**Batch ball mill for small workshops**

**Who needs it and why**
- Potteries, pigment makers and ore laboratories grind small batches, wet or dry.
- They need a closed drum, part filled with steel balls, that turns about a level axis. One person must be able to fill and empty it.

**Volume and maker**
- 200 a year.
- We cut, form, machine, weld and paint in house. Outside firms supply castings, forgings, mouldings, rubber, heat treatment and standard drive parts.

**Grinding**
- Chamber of at least 55 L.
- Steel balls of 20 to 40 mm; balls and batch together weigh up to 1,900 N.
- Speed of 60 to 85% of critical.
- Runs of up to several hours, several batches a day.
- Traces of iron in the product are acceptable.

**Filling and emptying**
- Opening of at least 160 x 160 mm, its rim no more than 950 mm above the floor when filling.
- The product drops into the customer's tray, 500 mm long, 400 mm wide and 250 mm high, which stands on the floor under the drum. The balls stay in.
- One person opens and closes the drum with one spanner and lifts no part over 10 kg.
- With the power off, the drum stays where it stopped, loaded or empty.
- No slurry or dust leaks while it runs.

**Site**
- Indoors, on a wet and gritty floor.
- 230 V, 50 Hz, single phase, from an earthed 16 A socket.
- Floor space of at most 2,000 x 750 mm, including everything that turns.
- Empty mass of at most 300 kg.

**Design reasoning**

**What the charge asks of the drive**

1. **Torque.** In a half-full drum of 195 mm inside radius, the charge's centre lies 4 x 195 / 3π = 83 mm from the axis. It can therefore resist with at most 1,900 N x 0.083 m = 158 N m. The hatch parts add about 31 N m of imbalance, which makes 189 N m.

2. **Speed.** Critical speed is 42.3 / √0.39 = 68 rpm. A 1,440 rpm motor through 29:1 gives 50 rpm, or 74%. With 1,500 W and 90% efficiency the drum gets about 258 N m.

**Where the motor can go**

3. **In line with the drum.** The clamp screws sweep a radius of 329 mm. A motor low beside the tray would need 329 + 200 + 228 = 757 mm of width before any frame, and the limit is 750 mm. Under the drum it would take the tray's place. In line, the machine is 1,780 mm long.

4. **Stub shafts, not rollers.** With the drum on rollers 30° either side of vertical, one driven roller would carry about 1,630 N. It would have to pass 158 / 0.203 = 780 N by friction, a coefficient of 0.48, which a wet, gritty drum can't promise. A through shaft would stand in the falling charge. So each end has its own stub in a self-aligning pillow block.

5. **Gear motor with a brake.** A cycloidal reducer can be driven backward. An 8 N m spring-applied brake on the motor holds 8 x 29 = 232 N m at the drum, more than the 189 N m above. A reversing switch lets the user jog the hatch up or down.

**A drum that wears from inside**

6. **Size.** The cover is 280 mm long and needs a 90 mm bracket beyond each end; with 25 mm free before each bracket, they take 510 mm. The shell is 560 mm long and 406 mm across. Inside it is 524 mm long and 390 mm across, which holds about 62 L with the lifters in.

7. **Bare steel, no liner.** A 10 mm steel liner on this drum's wall and ends would leave 54 L and add about 66 kg, which takes the machine past 300 kg. A larger drum would weigh still more. Traces of iron are acceptable, so the shell is 8 mm S355, unpainted inside. Four 20 mm square lifters of 450 HB wear steel keep the charge from sliding.

8. **Ends.** The 10 mm end plates seat on the lifters' ends and sit 8 mm inside the shell, which leaves room for a 6 mm fillet weld. Four gussets at each end spread the stub's bending from the 60 mm boss out to a radius of 148 mm.

9. **Stubs.** The drum weighs about 95 kg, so the bearings share about 2,830 N and the worse one takes 1.5 kN, against a dynamic rating of about 52 kN. At the driven boss's mouth the bending is 1,350 N x 89 mm = 120 N m, or 13 MPa on 45 mm. The motor's 258 N m adds at most 21 MPa of shear, at the 40 mm seat. Even taken together they stay under 40 MPa, or 120 MPa if trebled for notches, and S355 bears about 200 MPa in fatigue. The coupling seat is 40 mm, and the bearing must slide over it, hence 45 mm journals and UCP309 blocks. The load alone would allow a lighter series.

**A hatch that one person can shut tight**

10. **One bar, two screws.** A ring of bolts would put many threads in the slurry, all to be undone for every batch. Instead a bar slides through two brackets, and two M16 screws in it press the cover down. If the cover is perched on the rim, the bar can't pass. Only the spring of rubber and bar would keep the screws tight, and if they shook loose, cover and balls could fly out. So each screw carries an M16 lock nut, tightened against the bar with the same spanner.

11. **A stop that can be felt.** The gasket is 8 mm thick. A 6 mm stop plate under the cover meets the shell when the rubber is squeezed by 25%. That should take about 12 kN, or 20 N m on each screw. A plug under the stop plate fills the opening flush with the bore and shields the gasket from the balls.

12. **Bar strength.** Each screw pushes 6 kN at 115 mm from its bracket. On about 8,900 mm³ at the screw holes that gives 78 MPa. The square bar inside the channel carries the threads and most of the bending.

13. **Emptying.** A curved screen with 8 mm slots takes the cover's place under the same bar. At 10 N m the two screws hold about 6 kN, three times the charge.

**Height between hand and tray**

14. The axis is 617 mm up. The hatch rim is then at 820 mm for filling. With the hatch down, the screw heads clear the floor by 286 mm. The tray is lifted in over the 50 mm rail, between foot gussets 570 mm apart, while the hatch is still up. It then stands in the 460 mm between the rails.

15. **Frame.** One section, 100 x 50 x 5 mm S235 channel, serves throughout. The beams see about 11 MPa, so the section is set by the seats for bearings and feet and by room for nuts between the flanges. The falling charge shakes the frame, which could creep on a wet, gritty floor. So four anchor feet of 60 x 60 x 8 mm are welded inside the rails, each with a 14 mm hole for an M12 anchor. The anchors themselves aren't in the model yet and must be added to the parts.

**Joining a welded drum to a gear motor**

16. Frame and drum are weldments, so the shafts won't line up exactly. Four pins in polyurethane bushes take up the error, and shims under the reducer set its height. At 280 N m each bush carries 280 / (4 x 0.061) = 1,148 N, or 2.7 MPa on 18 x 24 mm. The 12 x 8 x 56 mm keys see 14,000 N on 44 x 3 mm, or 106 MPa.

**Making 200 a year**

- Frame channel, clamp bar, brackets and lifters: sawn from stock, with plane cuts only.
- Flat plates: laser cut. Three pips on each end plate's rim centre it and keep a 1 mm weld gap.
- Shell: rolled and seam welded, then the opening is cut, so that the hatch seat stays round.
- Cover, stop plate, plug and screen: laser cut and rolled, one radius each. The plug's end bevels are ground.
- Stubs, bosses and coupling halves: turned; the stubs and bosses are of weldable steel.
- Gasket: cut from sheet.
- Bought: gear motor with brake, pillow blocks, switch, keys, fasteners and balls.

**Order of assembly**

1. Weld the frame and paint it.
2. Weld the lifters into the shell. Weld stubs, bosses and gussets to the end plates, then the ends into the shell in a fixture, then the brackets. Straighten the drum to 0.1 mm at the coupling seat. Paint the outside.
3. Slide on the pillow blocks, then fit the warmed bush half over its key. It can't go on first, because the bearing wouldn't pass it.
4. Lower the drum onto the trestles and bolt it down.
5. Bolt the pins into the other half and slide that onto the gear motor by hand. Engage the bushes, shim and bolt down.
6. Wire and earth the machine. Load the balls, close the hatch and test with water.

**Check against the brief**

| Target | Verdict |
|---|---|
| Chamber 55 L | met, about 62 L |
| Charge 1,900 N | met for stubs, beams and bearings; fatigue of the boss welds and bending of the screen to be tested |
| 60 to 85% of critical | met, 74% |
| Several hours' running | to be tested for heating |
| Opening 160 x 160 mm, rim at 950 mm | met, 220 x 190 mm at 820 mm |
| Tray 500 x 400 x 250 mm | met for size, with 460 mm between the rails and 286 mm of height clear; stopping the hatch over it and splashing on the way down to be tested; a way for one person to empty a full tray has to be found |
| Balls stay in | met, 8 mm slots against 20 mm balls |
| One spanner, 10 kg | met; the cover is about 8 kg, the bar 7 kg |
| Holds with power off | met, 232 against 189 N m |
| Tight hatch | to be tested |
| Wet, gritty floor | frame and drum are painted; sealing of bearings, motor and switch to be tested |
| 16 A socket | about 9 A running at 75% efficiency; starting to be tested |
| 2,000 x 750 mm | met without the enclosure, 1,780 x 663 mm with the screen's screws turning |
| 300 kg | met without the enclosure, about 244 kg |

**Weak spots**

- Drum and coupling have no guard, and there is no emergency stop. Both are needed before anyone works beside the running mill: an enclosure whose door switch cuts the motor, and a latching stop button within reach. The enclosure has about 43 mm on each side and 56 kg to fit into, and the switch, now between drum and coupling, must move outside it; access for the tray, room to slide out the clamp bar and a view of the hatch have to be worked out.
- The clamp bar starts to yield at about 85 N m on each screw, which a long spanner can reach. It needs a stronger section, or the mill a spanner that limits the torque.
- The lock nuts work only if the user tightens them for every batch; one left loose leaves its screw to the spring of rubber and bar. A catch that holds the screws without the user's care must be designed before release. Each screw takes about 26 turns to remove.
- The chamber has no vent. A batch that heats up can spray slurry when the hatch is loosened, so the chamber needs a relief valve that can first be opened by hand; its place, setting and sealing have to be worked out.
- A full tray must be lifted out over the 50 mm rail with the hatch turned up again, or emptied where it stands. Beside 110 kg of balls the batch can weigh 820 N, too much for one person to lift, so a way to draw it off has to be found.
- The motor's 258 N m is close to the coupling's 280 N m, so starting peaks need a test, and pins, bushes and keys must be sized for the peak torque that the motor's maker states.
- Worn lifters must be cut out, and slightly shorter ones put in through the hatch.

**Turning drum, trapped pressure, loosening hatch screws**

The model that follows doesn't yet have the protection called for above against these three. All of it holds up the mill's release.

design.py (build123d, millimetres) builds the pieces and their assembly, and ends with product, the parts list, where each made piece names the folder of its shop programs. Its other words: bodies: what moves as one, the first standing still; joins: how the copies of a body hold; joints: a tree, each at 0 in the pose drawn; after: joints that move first; holds_by: the pair that keeps a setting, or hand, or load; rattles: tumbles in a closed room; cables: drawn only; order: each copy with the way it comes from, and how far; show: about six seconds of the product at work; comes_out: pulls right out; beside: lies by the product; carries: the load of its use; yearly: how many are made in a year; spec: the ratings, loads, sizes and flows of such a product. Part 1 of 2:

FILE: design.py
"""Batch ball mill, 60 L: a welded drum on two pillow blocks, driven in line by a gear motor."""
from math import cos, radians, sin, tan

from build123d import *


BLOCK_BOLT_L, FOOT_BOLT_L, SMALL_BOLT_L, EARTH_BOLT_L = 60, 55, 12, 8

# Frame: x across, y along the drum toward the motor
CHANNEL = CHANNEL_W, CHANNEL_H, CHANNEL_T = 100, 50, 5  # rolled channel without its root radii
BASE_W, BASE_L, BASE_FRONT = 660, 1445, -5
RAIL_X, CROSS_L = (BASE_W - CHANNEL_W) / 2, BASE_W - 2 * CHANNEL_W
TRESTLE_Y, STAND_Y = (50, 890), 1195
CROSS_Y = BASE_FRONT + CHANNEL_W / 2, TRESTLE_Y[1], BASE_FRONT + BASE_L - CHANNEL_W / 2
FOOT_X, BEAM_Z, LEG_LEAN, STAND_LEAN = 322, 550, 15, 26
MITRE = (90 - LEG_LEAN) / 2
LEG_L = (BEAM_Z - CHANNEL_H) / cos(radians(LEG_LEAN))
BEAM_L = 2 * (FOOT_X - LEG_L * sin(radians(LEG_LEAN)))
GUSSET_T, GUSSET_TIP = 8, 3
FOOT_GUSSET, FOOT_GUSSET_X = (85, 85), 288
ANCHOR_FOOT, ANCHOR_HOLE, ANCHOR_Y = (60, 60, 8), 14, (150, 1300)  # for M12 anchors, clear of the tray and open to a drill from above

# Pillow blocks UCP309
JOURNAL_D, BLOCK_H, BLOCK_L, BLOCK_W, BLOCK_FOOT, BLOCK_BOLTS = 45, 67, 245, 67, 24, 190
HOUSING_D, HOUSING_W, RACE_D, RACE_W, SEAL_D, SEAL_W = 124, 40, 100, 33, 88, 29
COLLAR_D, COLLAR_LONG, COLLAR_SHORT, COLLAR_SCREW, FLINGER_D, FLINGER_T = 62, 35, 22, 26, 78, 1.5
COLLAR_ANGLES, COLLAR_PITCH, BLOCK_SLOT, BLOCK_HOLE = (30, 150), 1.25, (30, 20), 18
NIPPLE, NIPPLE_D = Rot(Z=68) * Location((HOUSING_D / 2, 0, 0), (0, 90, 0)), 6
AXIS_Z = BEAM_Z + BLOCK_H

# Drum: its own z points to the hatch
DRUM_R, DRUM_L, DRUM_Y, HATCH_ANGLE = 203, 560, 450, -45
SHELL_T, END_T, END_INSET = 8, 10, 8  # the inset takes a 6 mm fillet weld
END_GAP, PIPS, PIP_R = 1, 3, 5  # pips on the rim centre an end plate in the rolled shell and keep its root gap
BORE_R, END_Y = DRUM_R - SHELL_T, DRUM_L / 2 - END_INSET
LIFTERS, LIFTER_W, LIFTER_L = 4, 20, 2 * (END_Y - END_T)  # the end plates seat on the lifters' ends
DRUM_GUSSETS, DRUM_GUSSET, DRUM_GUSSET_ANGLE = 4, (118, 75), 23  # the same at the driven end
BOSS_D, BOSS_OUT, STUB_OUT = 60.3, 79, 55
BOSS_T, SPIGOT_D, SPIGOT_GAP, STUB_D = 10, 54, 0.2, 50
SPIGOT_L = END_T / 2  # leaves a groove, so the inner weld lies flush and the balls can't strike it
CHAMFER, SHOULDER_R, FIT = 1, 1, 0.03
# The charge is 110 kg, a 38 % fill: 150 balls of 40 mm, 400 of 30 and 800 of 20. One layer is drawn
BALL_D, BALL_ROWS, BALLS_A_ROW = 40, (-39, -25, -11, 11, 25, 39), 5

# Hatch; rolled plates are given by length, degrees of arc and corner radius
COVER, COVER_T = (280, 76, 4), 6
OPENING_W, OPENING_L, OPENING_R = 190, 220, 15
PLUG, PLUG_BEVEL, PLUG_LAND = (OPENING_L - 2, 55, OPENING_R), 35, 2  # the bevels lead it into the opening
GASKET_HOLE, GASKET_T = (252, 68, 15), 8  # 35 Shore A, drawn at its free thickness
# The stop plate meets the shell at about 20 N m on each screw, with the gasket squeezed by 25 %
STOP, STOP_T, STOP_WINDOW, WINDOW_ANGLE = (240, 64, 10), 6, (180, 16, 10), 14
COVER_R, SCREW_SEAT = DRUM_R + STOP_T, 22  # the screws' tips stand in seats in the cover and so locate the bar
# For emptying, the screen is clamped in the cover's place and keeps the balls in
SCREEN_T, SCREEN_SLOT, SLOT_ANGLE, SLOTS, SLOT_PITCH = 8, (8, 20, 2), 16, 11, 19
SCREEN_AT = (-620, 1050, -DRUM_R * cos(radians(COVER[1] / 2)))
BRACKET_W, BRACKET_T, BRACKET_R, BRACKET_L, BRACKET_SPAN = 65, 5, 7, 90, 510
BAR, BAR_L = (50, 40, 3), 530  # cold-formed channel EN 10162, without its inside radii of 3
BAR_TOP = DRUM_R + BRACKET_W - BRACKET_T
SCREW_D, SCREW_L, SCREW_PITCH, SCREW_SPAN, SCREW_HOLE = 16, 110, 2, 100, 17.5
SPINE_W, SPINE_R, SPINE_L = 40, 2, 440  # square bar EN 10059; carries the threads and reaches into both brackets

# Pin and bush coupling; keys DIN 6885 A 12 x 8
FLANGE_D, BUSH_FLANGE, PIN_FLANGE, HUB_D, HUB_L, COUPLING_Y, COUPLING_GAP = 158, 28, 16, 94, 65, 1014, 2
PINS, PIN_CIRCLE, BUSH_HOLE, BUSH_D, PIN_HEAD_D, PIN_HEAD_T = 4, 122, 26, 25, 22, 4
PIN_D, PIN_SLOT, BUSH_L = 18, 2.5, COUPLING_GAP + BUSH_FLANGE - PIN_HEAD_T
PIN_SEAT, PIN_SEAT_L, PIN_STEM, PIN_THREAD, PIN_PITCH, PIN_THREAD_L = 12, 12, 33, 10, 1.5, 18
SEAT_D, KEY_W, KEY_H, KEY_L, KEY_DEPTH, KEYWAY_TOP = 40, 12, 8, 56, 5, 23.3
HUB_FIT = 0.02  # the drive stub is so much over the bush half's bore: H7/m6, fitted with the hub warm
OUTPUT_D = SEAT_D - FIT  # 40 h6: the pin half slides on by hand, which spares the reducer's bearings; key and set screw hold it
SET_D, SET_L, SET_Z = 10, 20, 47
KEY_FLOOR = SEAT_D / 2 - KEY_DEPTH

# Stub shafts: (diameter, where it ends), from the end plate's outer face; the first step sits in the bored boss
IDLE_STEPS = [(JOURNAL_D - FIT, BOSS_OUT), (STUB_D, DRUM_Y - END_Y - TRESTLE_Y[0] - COLLAR_LONG),
              (JOURNAL_D - FIT, DRUM_Y - END_Y - TRESTLE_Y[0] + STUB_OUT)]
DRIVE_END = COUPLING_Y - COUPLING_GAP / 2 - DRUM_Y - END_Y
DRIVE_STEPS = [IDLE_STEPS[0], (STUB_D, TRESTLE_Y[1] - COLLAR_SHORT - DRUM_Y - END_Y),
               (JOURNAL_D - FIT, DRIVE_END - HUB_L), (SEAT_D + HUB_FIT, DRIVE_END)]

# Gear motor: its own y starts at the reducer's nose. Motor IEC 112M with flange FF215.
# The reducer's feet and shaft follow no catalogue; plate and pin half are made to suit the unit bought
NOSE_Y, REDUCER_H, REDUCER_FOOT, MOTOR_FACE, MOTOR_FLANGE_R = 1090, 130, 20, 286, 128
REDUCER_BOLTS, REDUCER_HOLE = [(x, y) for x in (-90, 90) for y in (75, 248)], 14
MOTOR_BOLTS, SHAFT_IN, BREATHER_AT = 215, 20, (0, 152, 112)
MOTOR_R, FIN_R, FINS, MOTOR_H, COWL_Y, COWL_L = 96, 114, 32, 112, 575, 110
RATING_PLATE, RATING_Y, RATING_ANGLE = (50, 25, 2), 30, 76
TIE_BOLTS, TIE_CIRCLE, MOTOR_FEET = 6, 194, (190, 140)
FOOT_Y, PEDESTAL_Y, NAME_PLATE_AT = 168, 108, Vector(0, 42, 70)
BOX_AT, BOX, BOX_GLAND_Z, GLAND_D, GLAND_L = (0, 368, 116), (90, 108, 56), 36, 20, 16
CAP_X, CAP_Y, CAP_Z, CAP_R, CAP_L = 94, 350, 124, 34, 160
PLATE_W, PLATE_L, PLATE_T, PLATE_Y = 236, 292, 10, 1276
SHIM_W, SHIM_L, SHIM_T = 40, 30, 3  # a pack of leaves, made up to between 0 and 6 to align the coupling
PLATE_Z = AXIS_Z - REDUCER_H - SHIM_T - PLATE_T
STAND_L = (PLATE_Z - CHANNEL_H) / cos(radians(STAND_LEAN))

# Switch, screwed inside the rear flange of the inner trestle's right leg
SWITCH, SWITCH_AT = (90, 60, 95), Vector(153, TRESTLE_Y[1] + CHANNEL_W / 2 - CHANNEL_T, 388)
SWITCH_SCREWS, EARTH_SCREW = [(36, 22), (36, 80)], (32, 110)  # x, z from the switch
LEAD_GLAND, CORD_GLAND, MAINS_GLAND = (-32, 78), (-9, 70), (-25, 25)
LUG_L, LUG_T, LOCK_T = 18, 1, 0.6
LEVER_AT = SWITCH_AT + (0, -SWITCH[1] / 2, 0)
PLUG_AT = Vector(-430, 800, 18)
LEAD_D, CORD_D, CLIP_W, CLIP_L, CLIP_T = 4, 9, 8, 10, 1
# Edge clips keep the leads under the coupling and the mains cord under the beam
LEAD_CLIPS = [Pos(x, PLATE_Y - PLATE_L / 2, PLATE_Z + PLATE_T / 2) for x in (59, 78, 104)]
CORD_CLIPS = [Location((x, SWITCH_AT.Y + CHANNEL_T / 2, BEAM_Z - CHANNEL_H), (90, 0, 0)) for x in (40, -120)]

ON, UNDER = (Align.CENTER, Align.CENTER, Align.MIN), (Align.CENTER, Align.CENTER, Align.MAX)
ABOVE = (Align.CENTER, Align.MIN)
SIDES = (-1, 1)


def across(y, z=0, way=1, x=0):
    """A plane square to the drum's axis, with its normal along way * y and its own x to the left."""
    return Plane((x, y, z), x_dir=(-1, 0, 0), z_dir=(0, way, 0))


def on_axis(y, way=1):
    return across(y, AXIS_Z, way).location


def leg_place(side, y, lean):
    up = (-side * sin(radians(lean)), 0, cos(radians(lean)))
    return Plane((side * FOOT_X, y, CHANNEL_H), x_dir=(0, side, 0), z_dir=up).location


def behind_switch(x, z, y=CHANNEL_T):
    return SWITCH_AT + (x, y, z)


def switch_leg_holes():
    """Place on the leg and diameter: two clearance holes and the tapped earth point."""
    leg = Plane(leg_place(1, TRESTLE_Y[1], LEG_LEAN))
    return [(leg.to_local_coords(behind_switch(*at)), d) for at, d in zip([*SWITCH_SCREWS, EARTH_SCREW], (5.5, 5.5, 5))]


# ---- Frame

def channel(length, start=0, end=0, size=CHANNEL):
    """Channel along z with its back on y = 0 and its ends sawn at these bevels."""
    w, h, t = size
    with BuildPart() as p:
        with BuildSketch(Plane.YZ):
            Polygon((0, 0), (h, h * tan(radians(start))), (h, length + h * tan(radians(end))), (0, length), align=None)
        extrude(amount=w / 2, both=True)
        with BuildSketch(), Locations((0, t)):
            Rectangle(w - 2 * t, h, align=ABOVE)
        extrude(amount=length + h, mode=Mode.SUBTRACT)
    return p.part


def gusset(a, b):
    with BuildPart() as p:
        with BuildSketch():
            Polygon((0, 0), (a, 0), (a, GUSSET_TIP), (GUSSET_TIP, b), (0, b), align=None)
        extrude(amount=GUSSET_T / 2, both=True)
    return p.part


def make_rail():
    return channel(BASE_L)


def make_cross_member():
    return channel(CROSS_L)


def make_leg():
    return channel(LEG_L, LEG_LEAN, -MITRE)


def make_switch_leg():
    with BuildPart() as p:
        add(make_leg())
        for at, d in switch_leg_holes():
            with Locations(Plane(at, z_dir=(1, 0, 0))):
                Hole(d / 2, CHANNEL_T)
    return p.part


def make_beam():
    with BuildPart() as p:
        add(channel(BEAM_L, MITRE, -MITRE))
        with Locations(*[across(0, (BEAM_L + s * BLOCK_BOLTS) / 2) for s in SIDES]):
            Hole(BLOCK_HOLE / 2)
    return p.part


def make_drive_leg():
    return channel(STAND_L, STAND_LEAN, STAND_LEAN)


def make_foot_gusset():
    return gusset(*FOOT_GUSSET)


def make_anchor_foot():
    with BuildPart() as p:
        Box(*ANCHOR_FOOT, align=ON)
        Hole(ANCHOR_HOLE / 2)
    return p.part


def make_drive_plate():
    with BuildPart() as p:
        with BuildSketch():
            RectangleRounded(PLATE_W, PLATE_L, 4)
            with Locations(*[(x, NOSE_Y + y - PLATE_Y) for x, y in REDUCER_BOLTS]):
                Circle(REDUCER_HOLE / 2, mode=Mode.SUBTRACT)
        extrude(amount=PLATE_T)
    return p.part


def make_shim():
    with BuildPart() as p:
        with BuildSketch():
            RectangleRounded(SHIM_W, SHIM_L, 3)
            Circle(REDUCER_HOLE / 2, mode=Mode.SUBTRACT)
        extrude(amount=SHIM_T)
    return p.part


# ---- Drum and hatch

def curved_plate(size, radius, t):
    """A rounded rectangle rolled about y to this inside radius."""
    length, arc, corner = size
    with BuildPart() as p:
        with BuildSketch(Plane.YZ.rotated((0, -arc / 2, 0))), Locations((0, radius)):
            Rectangle(length, t, align=ABOVE)
        revolve(axis=Axis.Y, revolution_arc=arc)
        fillet(p.edges().filter_by(GeomType.LINE).filter_by(Axis.Y, reverse=True), corner)
    return p.part


def make_shell():
    with BuildPart() as p:
        with BuildSketch(across(0)):
            Circle(DRUM_R)
            Circle(BORE_R, mode=Mode.SUBTRACT)
        extrude(amount=DRUM_L / 2, both=True)
        with BuildSketch():
            RectangleRounded(OPENING_W, OPENING_L, OPENING_R)
        extrude(amount=DRUM_R + 1, mode=Mode.SUBTRACT)
    return p.part


def ring(outside, bore, length):
    with BuildPart() as p:
        Cylinder(outside / 2, length, align=ON)
        Hole(bore / 2)
    return p.part


def make_end_plate():
    with BuildPart() as p:
        with BuildSketch():
            Circle(BORE_R - END_GAP)
            with PolarLocations(BORE_R - PIP_R, PIPS, 90):
                Circle(PIP_R)
            Circle(SPIGOT_D / 2 + SPIGOT_GAP, mode=Mode.SUBTRACT)
        extrude(amount=END_T)
    return p.part


def make_shaft_boss():
    with BuildPart() as p:
        Cylinder(BOSS_D / 2, BOSS_OUT, align=ON)
        Cylinder(SPIGOT_D / 2, SPIGOT_L, align=UNDER)
        chamfer(p.edges().sort_by(Axis.Z)[0], CHAMFER)
        with Locations((0, 0, BOSS_OUT)):
            CounterSinkHole(JOURNAL_D / 2, JOURNAL_D / 2 + CHAMFER, counter_sink_angle=90)
    return p.part


def stub(steps):
    starts = [-END_T, *(end for _, end in steps)]
    with BuildPart() as p:
        for start, (d, end) in zip(starts, steps):
            with Locations((0, 0, start)):
                Cylinder(d / 2, end - start, align=ON)
        rims = p.edges().filter_by(GeomType.CIRCLE).group_by(Axis.Z)
        fillet([level.sort_by(SortBy.RADIUS)[0] for level in rims[1:-1]], SHOULDER_R)
        chamfer(rims[0] + rims[-1], CHAMFER)
    return p.part


def key_place(z):
    """On the floor of a keyseat that faces +x, in a shaft along z."""
    return Plane((KEY_FLOOR, 0, z), x_dir=(0, 0, 1), z_dir=(1, 0, 0)).location


def make_key():
    with BuildPart() as p:
        with BuildSketch():
            SlotOverall(KEY_L, KEY_W)
        extrude(amount=KEY_H)
    return p.part


def make_idle_stub():
    return stub(IDLE_STEPS)


def make_drive_stub():
    with BuildPart() as p:
        add(stub(DRIVE_STEPS))
        add(key_place(DRIVE_END - HUB_L / 2) * make_key(), mode=Mode.SUBTRACT)
    return p.part


def make_drum_gusset():
    return gusset(*DRUM_GUSSET)


def make_lifter():
    with BuildPart() as p:
        Box(LIFTER_W, LIFTER_L, LIFTER_W, align=ON)
    return p.part


def make_bracket():
    with BuildPart() as p:
        with BuildSketch():
            RectangleRounded(BRACKET_W, BRACKET_W, BRACKET_R)
            offset(amount=-BRACKET_T, mode=Mode.SUBTRACT)
        extrude(amount=BRACKET_L)
    return p.part


def make_cover():
    with BuildPart() as p:
        add(curved_plate(COVER, COVER_R, COVER_T))
        with Locations((0, 0, COVER_R)), GridLocations(0, SCREW_SPAN, 1, 2):
            Hole(SCREW_SEAT / 2)
    return p.part


def make_stop_plate():
    """The plug is welded on through the two windows; the screws bear on the rib between them."""
    window = curved_plate(STOP_WINDOW, DRUM_R - 1, STOP_T + 2)
    with BuildPart() as p:
        add(curved_plate(STOP, DRUM_R, STOP_T))
        with Locations(*[Rot(Y=s * WINDOW_ANGLE) for s in SIDES]):
            add(window, mode=Mode.SUBTRACT)
    return p.part


def make_cover_plug():
    with BuildPart() as p:
        add(curved_plate(PLUG, BORE_R, SHELL_T))
        with BuildSketch(Plane.YZ):
            with Locations((PLUG[0] / 2, DRUM_R - PLUG_LAND)):
                Rectangle(SHELL_T, 2 * SHELL_T, rotation=-PLUG_BEVEL, align=(Align.MIN, Align.CENTER))
            mirror(about=Plane.YZ)
        revolve(axis=Axis.Y, mode=Mode.SUBTRACT)
    return p.part


def make_gasket():
    with BuildPart() as p:
        add(curved_plate(COVER, COVER_R - GASKET_T, GASKET_T))
        add(curved_plate(GASKET_HOLE, COVER_R - GASKET_T - 1, GASKET_T + 2), mode=Mode.SUBTRACT)
    return p.part


def make_screen():
    slot = curved_plate(SCREEN_SLOT, DRUM_R - 1, SCREEN_T + 2)
    with BuildPart() as p:
        add(curved_plate(COVER, DRUM_R, SCREEN_T))
        with Locations(*[Rot(Y=s * SLOT_ANGLE) for s in SIDES]), GridLocations(0, SLOT_PITCH, 1, SLOTS):
            add(slot, mode=Mode.SUBTRACT)
    return p.part


def make_clamp_bar():
    with BuildPart() as p:
        add(channel(BAR_L, size=BAR))
        with Locations(*[across(0, (BAR_L + s * SCREW_SPAN) / 2) for s in SIDES]):
            Hole(SCREW_HOLE / 2)
    return p.part


def make_bar_spine():
    with BuildPart() as p:
        Box(SPINE_W, SPINE_L, SPINE_W, align=UNDER)
        fillet(p.edges().filter_by(Axis.Y), SPINE_R)
        with GridLocations(0, SCREW_SPAN, 1, 2):
            Hole(SCREW_D / 2)
    return p.part


# ---- Coupling

def pin_places():
    return PolarLocations(PIN_CIRCLE / 2, PINS, 180 / PINS)


def coupling_half(flange, hole):
    with BuildPart() as p:
        Cylinder(FLANGE_D / 2, flange, align=ON)
        Cylinder(HUB_D / 2, HUB_L, align=ON)
        Hole(SEAT_D / 2)
        face, step, end = p.edges().filter_by(GeomType.CIRCLE).group_by(Axis.Z)
        root, rim = step.sort_by(SortBy.RADIUS)
        chamfer([face.sort_by(SortBy.RADIUS)[-1], rim, *end], CHAMFER)
        fillet(root, SHOULDER_R)
        Box(KEYWAY_TOP, KEY_W, HUB_L, align=(Align.MIN, Align.CENTER, Align.MIN), mode=Mode.SUBTRACT)
        with pin_places():
            Hole(hole / 2)
        with Locations(Plane((0, 0, SET_Z), z_dir=(1, 0, 0))):
            Cylinder(SET_D / 2, HUB_D, align=ON, mode=Mode.SUBTRACT)
    return p.part


def make_bush_half():
    return coupling_half(BUSH_FLANGE, BUSH_HOLE)


def make_pin_half():
    return coupling_half(PIN_FLANGE, PIN_SEAT)


def make_coupling_pin():
    with BuildPart() as p:
        Cylinder(PIN_THREAD / 2, PIN_STEM, align=UNDER)
        chamfer(p.edges().sort_by(Axis.Z)[0], CHAMFER)
        Cylinder((PIN_SEAT - FIT) / 2, PIN_SEAT_L, align=UNDER)
        Cylinder(PIN_D / 2, BUSH_L, align=ON)
        with Locations((0, 0, BUSH_L + PIN_HEAD_T)):
            Cylinder(PIN_HEAD_D / 2, PIN_HEAD_T, align=UNDER)
            Box(2 * PIN_HEAD_D, PIN_SLOT, PIN_SLOT, align=UNDER, mode=Mode.SUBTRACT)
    return p.part


def make_coupling_bush():
    return ring(BUSH_D, PIN_D, BUSH_L)


# ---- Pillow block, bought: z along the shaft, y up

def make_pillow_block():
    with BuildPart() as p:
        with BuildSketch(across(-BLOCK_H)):  # waisted foot
            RectangleRounded(BLOCK_L, BLOCK_W, 6)
            with GridLocations(0, BLOCK_W + HOUSING_W, 1, 2):
                RectangleRounded(HOUSING_D - 8, BLOCK_W, 6, mode=Mode.SUBTRACT)
        extrude(amount=BLOCK_FOOT - 2)
        with BuildSketch(across(-BLOCK_H)):  # bolt pads
            RectangleRounded(BLOCK_L - 4, HOUSING_W, 5)
        extrude(amount=BLOCK_FOOT)
        with BuildSketch():
            Circle(HOUSING_D / 2)
            with Locations((0, -BLOCK_H)):
                Trapezoid(HOUSING_D + 30, BLOCK_H + 14, 78, align=ABOVE)
        extrude(amount=HOUSING_W / 2, both=True)
        fillet([e for e in p.edges() if e.center().Y > BLOCK_FOOT + 1 - BLOCK_H and abs(e.center().Z) > HOUSING_W / 2 - 1], 3)
        Sphere(RACE_D / 2, mode=Mode.SUBTRACT)
        with Locations(Plane.XY.offset(HOUSING_W / 2), Plane.YX.offset(HOUSING_W / 2)):
            Hole(RACE_D / 2 + 3, (HOUSING_W - RACE_W) / 2)
        with BuildSketch(across(-BLOCK_H)), GridLocations(BLOCK_BOLTS, 0, 2, 1):
            SlotOverall(*BLOCK_SLOT)
        extrude(amount=BLOCK_FOOT, mode=Mode.SUBTRACT)
        with Locations(NIPPLE):
            Hole(NIPPLE_D / 2, NIPPLE_D)
    return p.part


def make_outer_ring():
    with BuildPart() as p:
        Sphere(RACE_D / 2)
        Cylinder(RACE_D, RACE_W, mode=Mode.INTERSECT)
        Hole(SEAL_D / 2)
    return p.part

def make_bearing_seal():
    with BuildPart() as p:
        add(ring(SEAL_D, COLLAR_D + 0.1, SEAL_W))
        with Locations((0, 0, -FLINGER_T)):
            add(ring(FLINGER_D, COLLAR_D + 6, SEAL_W + 2 * FLINGER_T))
    return p.part


def collar_screw_places():
    return [Rot(0, 0, a) * Location((JOURNAL_D / 2, 0, COLLAR_SHORT + COLLAR_SCREW), (0, 90, 0)) for a in COLLAR_ANGLES]


def make_inner_ring():
    with BuildPart() as p:
        add(ring(COLLAR_D, JOURNAL_D, COLLAR_SHORT + COLLAR_LONG))
        chamfer(p.edges().filter_by(GeomType.CIRCLE), CHAMFER)
        with Locations(*collar_screw_places()):
            Hole(SET_D / 2, SET_D)
    return p.part


def make_grease_nipple():
    with BuildPart() as p:
        with BuildSketch():
            RegularPolygon(6, 6)
        extrude(amount=4)
        Cylinder(NIPPLE_D / 2, 5, align=UNDER)
        Cylinder(NIPPLE_D / 2, 10, align=ON)
        with Locations((0, 0, 13)):
            Sphere(5.5)
    return p.part

# ---- Gear motor, bought: y along the shaft, z up

def make_reducer():
    with BuildPart() as p:
        with BuildSketch():
            with BuildLine():  # nose, bell, pin ring and motor flange
                Polyline((86, 125), (108, 125), (108, 165), (101, 167), (101, 193), (107, 195), (107, 208), (102, 210),
                         (102, 226), (72, 234), (72, 270), (MOTOR_FLANGE_R, 270), (MOTOR_FLANGE_R, MOTOR_FACE),
                         (0, MOTOR_FACE), (0, 0), (58, 0), (58, 8), (66, 8), (68, 62))
                RadiusArc((68, 62), (86, 125), -110)
            make_face()
        revolve(axis=Axis.Y)
        with BuildSketch(Plane.XY.offset(-REDUCER_H)), Locations((0, FOOT_Y)):
            RectangleRounded(220, 232, 8)
        extrude(amount=REDUCER_FOOT)
        with BuildSketch(Plane.XY.offset(-REDUCER_H)), Locations((0, PEDESTAL_Y)):
            RectangleRounded(130, 96, 16)
        extrude(amount=REDUCER_H)
        with BuildSketch(Plane(NAME_PLATE_AT)):
            RectangleRounded(76, 60, 5)
        extrude(amount=-NAME_PLATE_AT.Z)
        with Locations(NAME_PLATE_AT):
            Box(56, 34, 2)
        with Locations(BREATHER_AT):
            Cylinder(12, 12, align=UNDER)
        with BuildSketch(across(118)), PolarLocations(TIE_CIRCLE / 2, TIE_BOLTS):
            RegularPolygon(8, 6)
        extrude(amount=115)
        with Locations(across(MOTOR_FACE - 16)), PolarLocations(MOTOR_BOLTS / 2, 4, 45):  # tips of the motor's bolts
            Cylinder(6, 6)
        with BuildSketch(across(MOTOR_FACE - 13, MOTOR_FLANGE_R + 14)):  # lifting eye
            Circle(22)
            Circle(14, mode=Mode.SUBTRACT)
        extrude(amount=10)
        with BuildSketch(Plane.XY.offset(-REDUCER_H)), Locations(*REDUCER_BOLTS):
            Circle(REDUCER_HOLE / 2)
        extrude(amount=REDUCER_FOOT, mode=Mode.SUBTRACT)
        with Locations(across(0)):
            Hole((OUTPUT_D + FIT) / 2, SHAFT_IN)
    return p.part


def make_output_shaft():
    with BuildPart() as p:
        Cylinder(OUTPUT_D / 2, NOSE_Y + SHAFT_IN - COUPLING_Y - COUPLING_GAP / 2, align=ON)
        chamfer(p.edges().sort_by(Axis.Z)[0], CHAMFER)
        add(key_place(HUB_L / 2) * make_key(), mode=Mode.SUBTRACT)
    return p.part


def make_breather():
    with BuildPart() as p:
        Cylinder(9, 10, align=ON)
        with Locations((0, 0, 10)):
            Cylinder(17, 10, align=ON)
        fillet(p.edges().sort_by(Axis.Z)[-1], 4)
    return p.part


def make_motor():
    with BuildPart() as p:
        with Locations(across(MOTOR_FACE)):
            Cylinder(MOTOR_FLANGE_R - 3, 14, align=ON)
            Cylinder(MOTOR_R, COWL_Y + 20 - MOTOR_FACE, align=ON)
        with BuildSketch(across(MOTOR_FACE + 14)), PolarLocations(MOTOR_BOLTS / 2, 4, 45):  # flange bolts
            RegularPolygon(10, 6)
        extrude(amount=8)
        with BuildSketch(across(MOTOR_FACE + 40)), PolarLocations(MOTOR_R, FINS):  # cooling fins
            Rectangle(2 * (FIN_R - MOTOR_R), 4)
        extrude(amount=COWL_Y - 20 - MOTOR_FACE)
        with BuildSketch(Plane.XZ.offset(-CAP_Y)):  # capacitor covers
            SlotCenterPoint((0.8 * CAP_X, 0.8 * CAP_Z), (CAP_X, CAP_Z), 2 * CAP_R)
            mirror(about=Plane.YZ)
        extrude(amount=-CAP_L)
        with BuildSketch(Plane.XZ.offset(-CAP_Y)), Locations((0, -MOTOR_H)):  # feet
            Polygon((50, 0), (112, 0), (112, 12), (76, 14), (66, 52), (50, 42), align=None)
            mirror(about=Plane.YZ)
        extrude(amount=CAP_Y + 10 - COWL_Y)
        with Locations((0, (CAP_Y + COWL_Y - 10) / 2, -MOTOR_H)), GridLocations(*MOTOR_FEET, 2, 2):
            Cylinder(6, 30, mode=Mode.SUBTRACT)
        with Locations(Plane((60, CAP_Y + 85, -MOTOR_H - 8), z_dir=(2, -1, 0))):
            Cylinder(11, 100, align=ON)
        with Locations(BOX_AT):
            Box(BOX[0] - 10, BOX[1] - 10, 36, align=UNDER)
    return p.part


def make_fan_cowl():
    rating_plate = curved_plate(RATING_PLATE, FIN_R + 1, 2)
    with BuildPart() as p:
        Cylinder(FIN_R + 2.1, COWL_L, align=ON)
        fillet(p.edges().sort_by(Axis.Z)[-1], 28)
        offset(amount=-2, openings=p.faces().sort_by(Axis.Z)[0])
        with Locations(Rot(Z=RATING_ANGLE) * Location((0, 0, RATING_Y), (-90, 0, 0))):
            add(rating_plate)
        with Locations((0, 0, COWL_L)), GridLocations(14, 62, 9, 2):  # air inlet
            Box(8, 56, 6, mode=Mode.SUBTRACT)
    return p.part


def make_terminal_box():
    with BuildPart() as p:
        with BuildSketch():
            RectangleRounded(BOX[0], BOX[1], 10)
        extrude(amount=BOX[2])
        fillet(p.edges().group_by(Axis.Z)[-1], 5)
        with Locations((0, 0, BOX[2])), GridLocations(BOX[0] - 22, BOX[1] - 22, 2, 2):  # lid screws
            Cylinder(4, 4)
        with Locations(*[across(s * BOX[1] / 2, BOX_GLAND_Z) for s in SIDES]):
            Cylinder(GLAND_D / 2, GLAND_L)
    return p.part


def make_capacitor():
    with BuildPart() as p:
        Cylinder(CAP_R - 5, 8, align=ON)
        fillet(p.edges().sort_by(Axis.Z)[-1], 3)
    return p.part


# ---- Switch and mains plug, bought

def make_switch():
    with BuildPart() as p:
        Box(*SWITCH, align=(Align.CENTER, Align.MAX, Align.MIN))
        fillet(p.edges().filter_by(Axis.Y), 5)
        with Locations(*[across(0, z, x=x) for x, z in (LEAD_GLAND, CORD_GLAND, MAINS_GLAND)]):
            Cylinder(GLAND_D / 2, GLAND_L, align=ON)
        with Locations(*[across(0, z, x=x) for x, z in SWITCH_SCREWS]):
            Hole(2.5, SMALL_BOLT_L)
        with Locations(LEVER_AT - SWITCH_AT):
            Sphere(12.1, mode=Mode.SUBTRACT)
    return p.part


def make_switch_lever():
    with BuildPart() as p:
        Cylinder(8, 78, align=UNDER)
        fillet(p.edges().sort_by(Axis.Z)[0], 5)
        Sphere(12)
    return p.part


def make_earth_lug():
    with BuildPart() as p:
        with BuildSketch():
            Circle(5)
            Rectangle(LUG_L, 4, align=(Align.MIN, Align.CENTER))
            Circle(2.65, mode=Mode.SUBTRACT)
        extrude(amount=LUG_T)
        with Locations(Plane((LUG_L, 0, 2.6), z_dir=(1, 0, 0))):
            Cylinder(2.5, 8, align=UNDER)
    return p.part


def make_lock_washer():
    return ring(*METRIC[5][3:5], LOCK_T)


def eye(clip, d):
    return (clip * Pos(Y=-d / 2 - 2 * CLIP_T)).position


def make_edge_clip(grip, d, along):
    """Grips an edge that lies along x, and ties a cable of diameter d in front of it."""
    with BuildPart() as p:
        with BuildSketch(Plane.YZ), Locations((CLIP_L, 0)):
            Rectangle(CLIP_L + CLIP_T, grip + 2 * CLIP_T, align=(Align.MAX, Align.CENTER))
            Rectangle(CLIP_L, grip, align=(Align.MAX, Align.CENTER), mode=Mode.SUBTRACT)
        extrude(amount=CLIP_W / 2, both=True)
        with Locations(Plane(eye(Pos(), d), z_dir=along)):
            Cylinder(d / 2 + 1.5 * CLIP_T, 6)
            Hole(d / 2)
    return p.part


def make_mains_plug():
    with BuildPart() as p:
        Cylinder(PLUG_AT.Z, 45, align=ON)
        chamfer(p.edges().sort_by(Axis.Z)[0], 9)
        with Locations((0, 0, 45)), GridLocations(19, 0, 2, 1):  # pins to CEE 7/7, without the earth contacts
            Cylinder(2.4, 19, align=ON)
    return p.part


# ---- Fasteners: across flats, head, nut, then the washer's outside, bore and thickness
METRIC = {5: (8, 3.5, 4.7, 10, 5.3, 1), 10: (16, 6.4, 8.4, 20, 10.5, 2),
          12: (18, 7.5, 10.8, 24, 13, 2.5), 16: (24, 10, 14.8, 30, 17, 3)}
NYLON_RING = 0.3  # height of a lock nut's collar, in diameters


def hexagon(flats, height):
    with BuildPart() as p:
        Cylinder(0.58 * flats, height, align=ON)
        chamfer(p.edges().filter_by(GeomType.CIRCLE), 0.07 * flats)
        with BuildSketch():
            RegularPolygon(flats / 2, 6, major_radius=False)
        extrude(amount=height, mode=Mode.INTERSECT)
    return p.part


def make_bolt(d, length):
    with BuildPart() as p:
        Cylinder(d / 2, length, align=UNDER)
        chamfer(p.edges().sort_by(Axis.Z)[0], 0.6)
        add(hexagon(*METRIC[d][:2]))
    return p.part


def make_nut(d):
    flats, _, height = METRIC[d][:3]
    with BuildPart() as p:
        add(hexagon(flats, height))
        with Locations((0, 0, height)):
            Cone(0.47 * flats, 0.4 * flats, NYLON_RING * d, align=ON)
        Hole(d / 2)
    return p.part


def make_lock_nut():
    """A plain nut, since a nylon ring would wear out with daily use."""
    flats, _, height = METRIC[SCREW_D][:3]
    with BuildPart() as p:
        add(hexagon(flats, height))
        Hole(SCREW_D / 2)
    return p.part


def make_washer(d):
    return ring(*METRIC[d][3:])


def make_set_screw(length):
    with BuildPart() as p:
        Cylinder(SET_D / 2, length, align=UNDER)
        chamfer(p.edges().sort_by(Axis.Z)[0], 0.6)
        with BuildSketch():
            RegularPolygon(SET_D / 4, 6, major_radius=False)
        extrude(amount=-0.4 * length, mode=Mode.SUBTRACT)
    return p.part


DRUM = Location((0, DRUM_Y, AXIS_Z), (0, HATCH_ANGLE, 0))
SCREWS = [DRUM * Pos(0, s * SCREW_SPAN / 2, COVER_R + SCREW_L) for s in SIDES]

if __name__ == "__main__":
    def copies(piece, places):
        return [place * piece for place in places]

    ends = [on_axis(DRUM_Y + s * END_Y, s) for s in SIDES]
    blocks = [on_axis(y) for y in TRESTLE_Y]
    collars = [block * Pos(Z=-COLLAR_SHORT) for block in blocks]
    halves = [on_axis(COUPLING_Y + s * COUPLING_GAP / 2, s) for s in SIDES]
    pins = [halves[1] * place for place in pin_places()]
    drive, flip = Pos(0, NOSE_Y, AXIS_Z), Rot(180, 0, 0)
    on_washer = {d: Pos(Z=sizes[-1]) for d, sizes in METRIC.items()}
    block_tops = [Pos(s * BLOCK_BOLTS / 2, y, BEAM_Z + BLOCK_FOOT) for y in TRESTLE_Y for s in SIDES]
    block_unders = [top * flip * Pos(Z=BLOCK_FOOT + CHANNEL_T) for top in block_tops]
    foot_tops = [drive * Pos(x, y, REDUCER_FOOT - REDUCER_H) for x, y in REDUCER_BOLTS]
    foot_unders = [top * flip * Pos(Z=REDUCER_FOOT + SHIM_T + PLATE_T) for top in foot_tops]
    legs = [leg_place(s, y, LEG_LEAN) for y in TRESTLE_Y for s in SIDES]
    toes = [Plane((s * FOOT_GUSSET_X, y - e * CHANNEL_W / 2, CHANNEL_H), x_dir=(0, -e, 0), z_dir=(-e, 0, 0)).location
            for e, y in zip(SIDES, TRESTLE_Y) for s in SIDES]
    ribs = [end * Rot(0, 0, s * DRUM_GUSSET_ANGLE) * place * Rot(90, 0, 0)
            for s, end in zip(SIDES, ends) for place in PolarLocations(BOSS_D / 2, DRUM_GUSSETS)]
    *fixings, earth = [Pos(behind_switch(*at)) * across(0).location for at in (*SWITCH_SCREWS, EARTH_SCREW)]
    lifter_r = (BORE_R ** 2 - LIFTER_W ** 2 / 4) ** 0.5 - LIFTER_W
    charge = [Location((0, DRUM_Y, AXIS_Z), (0, -a, 0)) * Pos(Z=BALL_D / 2 - BORE_R) * place
              for a in BALL_ROWS for place in GridLocations(0, BALL_D + 1, 1, BALLS_A_ROW)]

    assembly = Compound(children=[
        *copies(make_rail(), [Location((s * RAIL_X, BASE_FRONT, CHANNEL_H), (-90, 0, 0)) for s in SIDES]),  # Rail
        *copies(make_cross_member(), [Location((-CROSS_L / 2, y, CHANNEL_H), (-90, 90, 0)) for y in CROSS_Y]),  # Cross member
        *copies(make_leg(), legs[:3]),  # Leg
        legs[3] * make_switch_leg(),  # Switch leg-1
        *copies(make_beam(), [Location((-BEAM_L / 2, y, BEAM_Z), (-90, 90, 0)) for y in TRESTLE_Y]),  # Beam
        *copies(make_foot_gusset(), toes),  # Foot gusset
        *copies(make_anchor_foot(), [Pos(s * (CROSS_L - ANCHOR_FOOT[0]) / 2, y, 0) for y in ANCHOR_Y for s in SIDES]),  # Anchor foot
        *copies(make_drive_leg(), [leg_place(s, STAND_Y, STAND_LEAN) for s in SIDES]),  # Drive leg
        Pos(0, PLATE_Y, PLATE_Z) * make_drive_plate(),  # Drive plate-1
        DRUM * make_shell(),  # Shell-1
        *copies(make_lifter(), [DRUM * Rot(Y=(k + 0.5) * 360 / LIFTERS) * Pos(Z=lifter_r) for k in range(LIFTERS)]),  # Lifter
        *copies(make_end_plate(), [end * Pos(Z=-END_T) for end in ends]),  # End plate
        *copies(make_shaft_boss(), ends),  # Shaft boss
        ends[0] * make_idle_stub(),  # Idle stub-1
        ends[1] * make_drive_stub(),  # Drive stub-1
        *copies(make_drum_gusset(), ribs),  # Drum gusset
        *copies(make_bracket(), [DRUM * across(s * BRACKET_SPAN / 2, DRUM_R + BRACKET_W / 2, -s).location for s in SIDES]),  # Bracket
        *copies(Sphere(BALL_D / 2), charge),  # Ball
        DRUM * make_cover(),  # Cover-1
        DRUM * make_cover_plug(),  # Cover plug-1
        DRUM * make_gasket(),  # Gasket-1
        DRUM * make_stop_plate(),  # Stop plate-1
        Pos(SCREEN_AT) * make_screen(),  # Screen-1
        DRUM * Location((0, -BAR_L / 2, BAR_TOP), (-90, 0, 0)) * make_clamp_bar(),  # Clamp bar-1
        DRUM * Pos(Z=BAR_TOP - BAR[2]) * make_bar_spine(),  # Bar spine-1
        *copies(make_bolt(SCREW_D, SCREW_L), SCREWS),  # Clamp screw
        *copies(make_lock_nut(), [at * Pos(Z=BAR_TOP - COVER_R - SCREW_L) for at in SCREWS]),  # Lock nut
        *copies(make_pillow_block(), blocks),  # Pillow block
        *copies(make_outer_ring(), blocks),  # Outer ring
        *copies(make_bearing_seal(), [block * Pos(Z=-SEAL_W / 2) for block in blocks]),  # Bearing seal
        *copies(make_inner_ring(), collars),  # Inner ring
        *copies(make_grease_nipple(), [block * NIPPLE for block in blocks]),  # Grease nipple
        *copies(make_set_screw(SET_D), [c * at * Pos(Z=SET_D - FIT / 2) for c in collars for at in collar_screw_places()]),  # Collar screw
        *copies(make_washer(16), block_tops + block_unders),  # Block washer
        *copies(make_bolt(16, BLOCK_BOLT_L), [top * on_washer[16] for top in block_tops]),  # Block bolt
        *copies(make_nut(16), [under * on_washer[16] for under in block_unders]),  # Block nut
        halves[0] * make_bush_half(),  # Bush half-1
        halves[1] * make_pin_half(),  # Pin half-1
        *copies(make_key(), [half * key_place(HUB_L / 2) for half in halves]),  # Key
        *copies(make_set_screw(SET_L), [half * key_place(SET_Z) * Pos(Z=KEY_H + SET_L) for half in halves]),  # Hub screw
        *copies(make_coupling_pin(), [pin * flip for pin in pins]),  # Coupling pin
        *copies(make_coupling_bush(), [pin * flip for pin in pins]),  # Coupling bush
        *copies(make_washer(PIN_THREAD), [pin * Pos(Z=PIN_FLANGE) for pin in pins]),  # Pin washer
        *copies(make_nut(PIN_THREAD), [pin * Pos(Z=PIN_FLANGE) * on_washer[PIN_THREAD] for pin in pins]),  # Pin nut
        *copies(make_shim(), [top * Pos(Z=-REDUCER_FOOT - SHIM_T) for top in foot_tops]),  # Shim
        drive * make_reducer(),  # Reducer-1
        halves[1] * make_output_shaft(),  # Output shaft-1
        drive * Pos(BREATHER_AT) * make_breather(),  # Breather-1
        drive * make_motor(),  # Motor-1
        on_axis(NOSE_Y + COWL_Y) * make_fan_cowl(),  # Fan cowl-1
        drive * Pos(BOX_AT) * make_terminal_box(),  # Terminal box-1
        drive * across(CAP_Y, CAP_Z, -1, -CAP_X).location * make_capacitor(),  # Capacitor-1
        *copies(make_washer(12), foot_tops + foot_unders),  # Foot washer
        *copies(make_bolt(12, FOOT_BOLT_L), [top * on_washer[12] for top in foot_tops]),  # Foot bolt
        *copies(make_nut(12), [under * on_washer[12] for under in foot_unders]),  # Foot nut
        Pos(SWITCH_AT) * make_switch(),  # Switch-1
        Pos(LEVER_AT) * make_switch_lever(),  # Switch lever-1
        *copies(make_bolt(5, SMALL_BOLT_L), [at * Pos(Z=LOCK_T) for at in fixings]),  # Switch screw
        *copies(make_lock_washer(), [earth, *fixings]),  # Lock washer
        earth * Pos(Z=LOCK_T) * make_earth_lug(),  # Earth lug-1
        earth * Pos(Z=LOCK_T + LUG_T) * make_bolt(5, EARTH_BOLT_L),  # Earth screw-1
        *copies(make_edge_clip(PLATE_T, LEAD_D, (0, 0, 1)), LEAD_CLIPS),  # Lead clip
        *copies(make_edge_clip(CHANNEL_T, CORD_D, (1, 0, 0)), CORD_CLIPS),  # Cord clip
        Location(PLUG_AT, (90, 0, 0)) * make_mains_plug(),  # Mains plug-1
    ])

BLUE, PALE = "#1787d2 paint", "#b9d3ee plastic"
STEEL, STRONG = "mild steel S235", "structural steel S355"
GEAR_MOTOR = "cycloidal gear motor 230 V 1500 W, 29:1, 50 rpm, with capacitors, thermal cut-out and 8 N m spring-applied brake"
PILLOW_BLOCK = "pillow block bearing UCP309"
SWITCH_UNIT = "enclosed reversing motor starter switch 230 V 16 A with fuse, overload trip and no-volt release"


def made(name, material=STEEL, finish=BLUE, **more):
    return {"folder": name.lower().replace(" ", "_"), "material": material, "finish": finish, **more}


def thread(d, pitch, start, end, male=False):
    return {"male": male, "d": d, "pitch": pitch, "from": list(start), "to": list(end)}


def named(piece, last, first=1):
    return [f"{piece}-{k}" for k in range(first, last + 1)]


def put(names, way, travel):
    return {"put": [names] if isinstance(names, str) else names, "from": list(way), "travel": travel}


def cable(d, finish, *points):
    """A cable on the frame that heads, at each point, from the point before to the point after."""
    at = [Vector(p) for p in points]
    ways = [(b - a).normalized() for a, b in zip(at[:1] + at, at[1:] + at[-1:])]
    return {"d": d, "finish": finish, "through": [["frame", list(p), list(w)] for p, w in zip(at, ways)]}


def bearing(k):
    return [f"{piece}-{k}" for piece in ("Pillow block", "Outer ring", "Bearing seal", "Inner ring", "Grease nipple")]


def drum_end(k, shaft, way):
    ribs = named("Drum gusset", k * DRUM_GUSSETS, (k - 1) * DRUM_GUSSETS + 1)
    return {"group": f"end {k}", "steps": [
        {"put": [f"Shaft boss-{k}"]}, put(shaft, way, 100), put(f"End plate-{k}", -Vector(way), 30), put(ribs, way, 100)]}


UP, FRONT, BACK, LEFT, RIGHT = (0, 0, 1), (0, -1, 0), (0, 1, 0), (-1, 0, 0), (1, 0, 0)
OUT = (sin(radians(HATCH_ANGLE)), 0, cos(radians(HATCH_ANGLE)))
UNDER_DRUM, UNDER_MOTOR = [[0, 0, -200], [0, -300, 0], [600, 0, 0]], [[0, 0, -200], [0, 700, 0]]
LEGS, STUBS = [*named("Leg", 3), "Switch leg-1"], ["Idle stub-1", "Drive stub-1"]
BALLS = named("Ball", len(BALL_ROWS) * BALLS_A_ROW)
UNSCREWED, COVER_LIFT = dict.fromkeys(("screw 1", "screw 2"), 30 * 360), 160
BOX_FRONT, BOX_BACK = (Vector(0, NOSE_Y + s * (BOX[1] + GLAND_L) / 2, AXIS_Z + BOX_GLAND_Z) + BOX_AT for s in SIDES)
LEADS_OUT = behind_switch(*LEAD_GLAND, GLAND_L)

# End plates and bosses are welded tight all round, each stub at both ends of its boss, in a fixture that holds the journals in line;
# the cold drum is then straightened to 0.1 at the coupling seat. The spine is welded across its ends and stitched to the flanges
WELDS = [
    *[(cross, rail) for cross in named("Cross member", 3) for rail in named("Rail", 2)],
    *[(leg, other) for k, leg in enumerate(LEGS) for other in (f"Rail-{k % 2 + 1}", f"Beam-{k // 2 + 1}", f"Foot gusset-{k + 1}")],
    *[(f"{foot}-{k + 1}", f"Rail-{k % 2 + 1}") for foot in ("Foot gusset", "Anchor foot") for k in range(4)],
    *[(f"Drive leg-{k}", other) for k in (1, 2) for other in (f"Rail-{k}", "Drive plate-1")],
    *[(piece, "Shell-1") for piece in named("Lifter", LIFTERS) + named("End plate", 2) + named("Bracket", 2)],
    *zip(STUBS + named("End plate", 2), 2 * named("Shaft boss", 2)),
    *[(f"Drum gusset-{k + 1}", f"{other}-{k // DRUM_GUSSETS + 1}") for k in range(2 * DRUM_GUSSETS) for other in ("Shaft boss", "End plate")],
    ("Cover plug-1", "Stop plate-1"), ("Stop plate-1", "Cover-1"), ("Bar spine-1", "Clamp bar-1"),
]

product = {
    "name": "Batch ball mill, 60 L",
    "yearly": 200,
    "pieces": {
        **{name: made(name) for name in (
            "Rail", "Cross member", "Leg", "Switch leg", "Beam", "Foot gusset", "Anchor foot", "Drive leg", "Drive plate",
            "End plate", "Shaft boss", "Drum gusset")},
        **{name: made(name, STRONG) for name in ("Bracket", "Cover", "Clamp bar")},
        # What the charge touches is left bare; the lifters are stitch-welded and can be renewed through the hatch
        "Shell": made("Shell", STRONG, inside="steel"),
        **{name: made(name, STRONG, "steel") for name in ("Cover plug", "Stop plate", "Screen")},
        "Lifter": made("Lifter", "wear steel 450 HB", "steel"),
        "Shim": made("Shim", finish="zinc steel"),

        "Bar spine": made("Bar spine", STRONG, threads=[
            thread(SCREW_D, SCREW_PITCH, (0, s * SCREW_SPAN / 2, 0), (0, s * SCREW_SPAN / 2, -SPINE_W)) for s in SIDES]),
        "Idle stub": made("Idle stub", STRONG, "steel"),
        "Drive stub": made("Drive stub", STRONG, "steel"),
        "Gasket": made("Gasket", "rubber NR", "black rubber"),
        "Bush half": made("Bush half", "steel C45", "steel"),
        "Pin half": made("Pin half", "steel C45", "steel"),
        "Coupling pin": made("Coupling pin", "steel C45", "blackened steel", threads=[
            thread(PIN_THREAD, PIN_PITCH, (0, 0, -PIN_STEM), (0, 0, PIN_THREAD_L - PIN_STEM), male=True)]),
        "Coupling bush": made("Coupling bush", "TPU", "black rubber"),  # polyurethane, 92 Shore A
        "Ball": {"bought": f"BALL {BALL_D}", "rattles": True},
        "Pillow block": {"bought": PILLOW_BLOCK, "finish": "#4c5344 paint", "material": "cast iron", "threads": [
            thread(NIPPLE_D, 1, NIPPLE.position, (NIPPLE * Pos(Z=-NIPPLE_D)).position)]},
        "Outer ring": {"bought": PILLOW_BLOCK, "finish": "steel", "material": "bearing steel 100Cr6"},
        "Bearing seal": {"bought": PILLOW_BLOCK, "finish": "blackened steel", "material": "steel"},  # seals, balls and cage as one
        "Inner ring": {"bought": PILLOW_BLOCK, "finish": "steel", "material": "bearing steel 100Cr6", "threads": [
            thread(SET_D, COLLAR_PITCH, at.position, (at * Pos(Z=(COLLAR_D - JOURNAL_D) / 2)).position) for at in collar_screw_places()]},
        "Grease nipple": {"bought": PILLOW_BLOCK, "finish": "#c0281e plastic", "grams": 8, "threads": [
            thread(NIPPLE_D, 1, (0, 0, 0), (0, 0, -5), male=True)]},  # a steel nipple and its cap as one
        "Reducer": {"bought": GEAR_MOTOR, "finish": "#0c2f7c paint", "material": "cast iron", "grams": 30000},
        "Output shaft": {"bought": GEAR_MOTOR, "finish": "steel", "material": "steel C45"},
        "Breather": {"bought": GEAR_MOTOR, "finish": "#c0281e plastic", "grams": 15},
        "Motor": {"bought": GEAR_MOTOR, "finish": "#3c4038 paint", "material": "aluminium A380", "grams": 26000},
        "Fan cowl": {"bought": GEAR_MOTOR, "finish": "#3c4038 paint", "material": "steel DC01", "grams": 700},
        "Terminal box": {"bought": GEAR_MOTOR, "finish": "black plastic", "grams": 250},
        "Capacitor": {"bought": GEAR_MOTOR, "finish": "white plastic", "grams": 150},
        "Switch": {"bought": SWITCH_UNIT, "finish": "light grey plastic", "grams": 500, "threads": [
            thread(5, 0.8, (x, 0, z), (x, -SMALL_BOLT_L, z)) for x, z in SWITCH_SCREWS]},
        "Switch lever": {"bought": SWITCH_UNIT, "finish": "black plastic", "grams": 25},
        "Mains plug": {"bought": "earthed mains plug 230 V 16 A", "finish": "black plastic", "grams": 60},
        "Key": {"bought": f"parallel key DIN 6885 A {KEY_W}x{KEY_H}x{KEY_L}", "finish": "steel", "material": "steel C45"},
        "Clamp screw": {"bought": f"ISO4017 M{SCREW_D}x{SCREW_L}", "finish": "blackened steel"},
        "Lock nut": {"bought": f"hexagon nut M{SCREW_D} to ISO 4032", "finish": "blackened steel", "material": "steel", "threads": [
            thread(SCREW_D, SCREW_PITCH, (0, 0, 0), (0, 0, METRIC[SCREW_D][2]))]},
        "Collar screw": {"bought": f"bearing set screw M{SET_D}x{COLLAR_PITCH}, knurled cup point", "finish": "blackened steel",
                         "material": "alloy steel 42CrMo4", "threads": [thread(SET_D, COLLAR_PITCH, (0, 0, 0), (0, 0, -SET_D), male=True)]},
        "Hub screw": {"bought": f"ISO4026 M{SET_D}x{SET_L}"},  # fitted with thread locker
        "Block bolt": {"bought": f"ISO4017 M16x{BLOCK_BOLT_L}", "finish": "blackened steel"},
        "Block washer": {"bought": "ISO7089 M16", "finish": "blackened steel"},
        "Block nut": {"bought": "ISO7040 M16"},
        "Foot bolt": {"bought": f"ISO4017 M12x{FOOT_BOLT_L}", "finish": "blackened steel"},
        "Foot washer": {"bought": "ISO7089 M12", "finish": "blackened steel"},
        "Foot nut": {"bought": "ISO7040 M12"},
        "Pin washer": {"bought": f"ISO7089 M{PIN_THREAD}"},
        "Pin nut": {"bought": f"ISO7040 M{PIN_THREAD}"},
        "Switch screw": {"bought": f"ISO4017 M5x{SMALL_BOLT_L}"},
        "Earth screw": {"bought": f"ISO4017 M5x{EARTH_BOLT_L}"},
        **{name: {"bought": f"spring edge clip with cable tie, for a {grip} mm edge", "finish": "blackened steel", "material": "spring steel"}
           for name, grip in (("Lead clip", PLATE_T), ("Cord clip", CHANNEL_T))},
        "Earth lug": {"bought": "crimp ring terminal M5, 2.5 mm2", "finish": "brass", "material": "brass C260"},
        "Lock washer": {"bought": "serrated lock washer DIN 6798 A 5.3", "finish": "zinc steel", "material": "spring steel"},  # drawn flat
    },
    "bodies": {
        "frame": [],
        "drum": ["Shell-1", *named("Lifter", LIFTERS), *named("End plate", 2), *STUBS, *named("Drum gusset", 2 * DRUM_GUSSETS),
                 *named("Shaft boss", 2), *named("Bracket", 2), *BALLS, *named("Inner ring", 2), *named("Collar screw", 4), "Bush half-1", "Pin half-1",
                 *named("Key", 2), *named("Hub screw", 2), *named("Coupling pin", PINS), *named("Coupling bush", PINS),
                 *named("Pin washer", PINS), *named("Pin nut", PINS), "Output shaft-1"],
        "cover": ["Cover-1", "Cover plug-1", "Gasket-1", "Stop plate-1"],
        "bar": ["Clamp bar-1", "Bar spine-1"],
        "screw 1": ["Clamp screw-1", "Lock nut-1"],  # once freed, the nut rides out on its screw
        "screw 2": ["Clamp screw-2", "Lock nut-2"],
        "lever": ["Switch lever-1"],
    },
    "joins": [*[[a, b, "weld"] for a, b in WELDS], ["Gasket-1", "Cover-1", "glue"],  # contact adhesive; MIG welds without their beads
              ["Drive stub-1", "Bush half-1", "press"],
              *[[f"Bearing seal-{k}", f"Outer ring-{k}", "press"] for k in (1, 2)],  # by the bearing's maker
              *[[clip, "Drive plate-1", "clamp"] for clip in named("Lead clip", 3)],
              *[[clip, "Beam-2", "clamp"] for clip in named("Cord clip", 2)]],
    "joints": [
        # The brake under the motor's cowl is fed with the main winding, and holds the drum whenever the switch is off
        {"name": "run", "type": "hinge", "on": "frame", "moves": "drum", "at": [0, DRUM_Y, AXIS_Z], "axis": BACK,
         "holds_by": ["Reducer-1", "Output shaft-1"]},
        {"name": "bar", "type": "slide", "on": "drum", "moves": "bar", "at": (DRUM * Pos(Z=BAR_TOP)).position, "axis": FRONT,
         "range": [-BAR_L, BAR_L], "comes_out": True, "after": UNSCREWED},
        *[{"name": name, "type": "screw", "on": "bar", "moves": name, "at": at.position, "axis": OUT, "pitch": SCREW_PITCH,
           "range": [0, turn], "comes_out": True} for (name, turn), at in zip(UNSCREWED.items(), SCREWS)],
        {"name": "cover", "type": "slide", "on": "drum", "moves": "cover", "at": (DRUM * Pos(Z=COVER_R)).position, "axis": OUT,
         "range": [0, COVER_LIFT], "comes_out": True, "holds_by": "hand", "after": {**UNSCREWED, "bar": BAR_L}},
        {"name": "switch", "type": "hinge", "on": "frame", "moves": "lever", "at": LEVER_AT, "axis": BACK, "range": [-30, 30],
         "holds_by": ["Switch-1", "Switch lever-1"]},  # reverse, off, forward
    ],
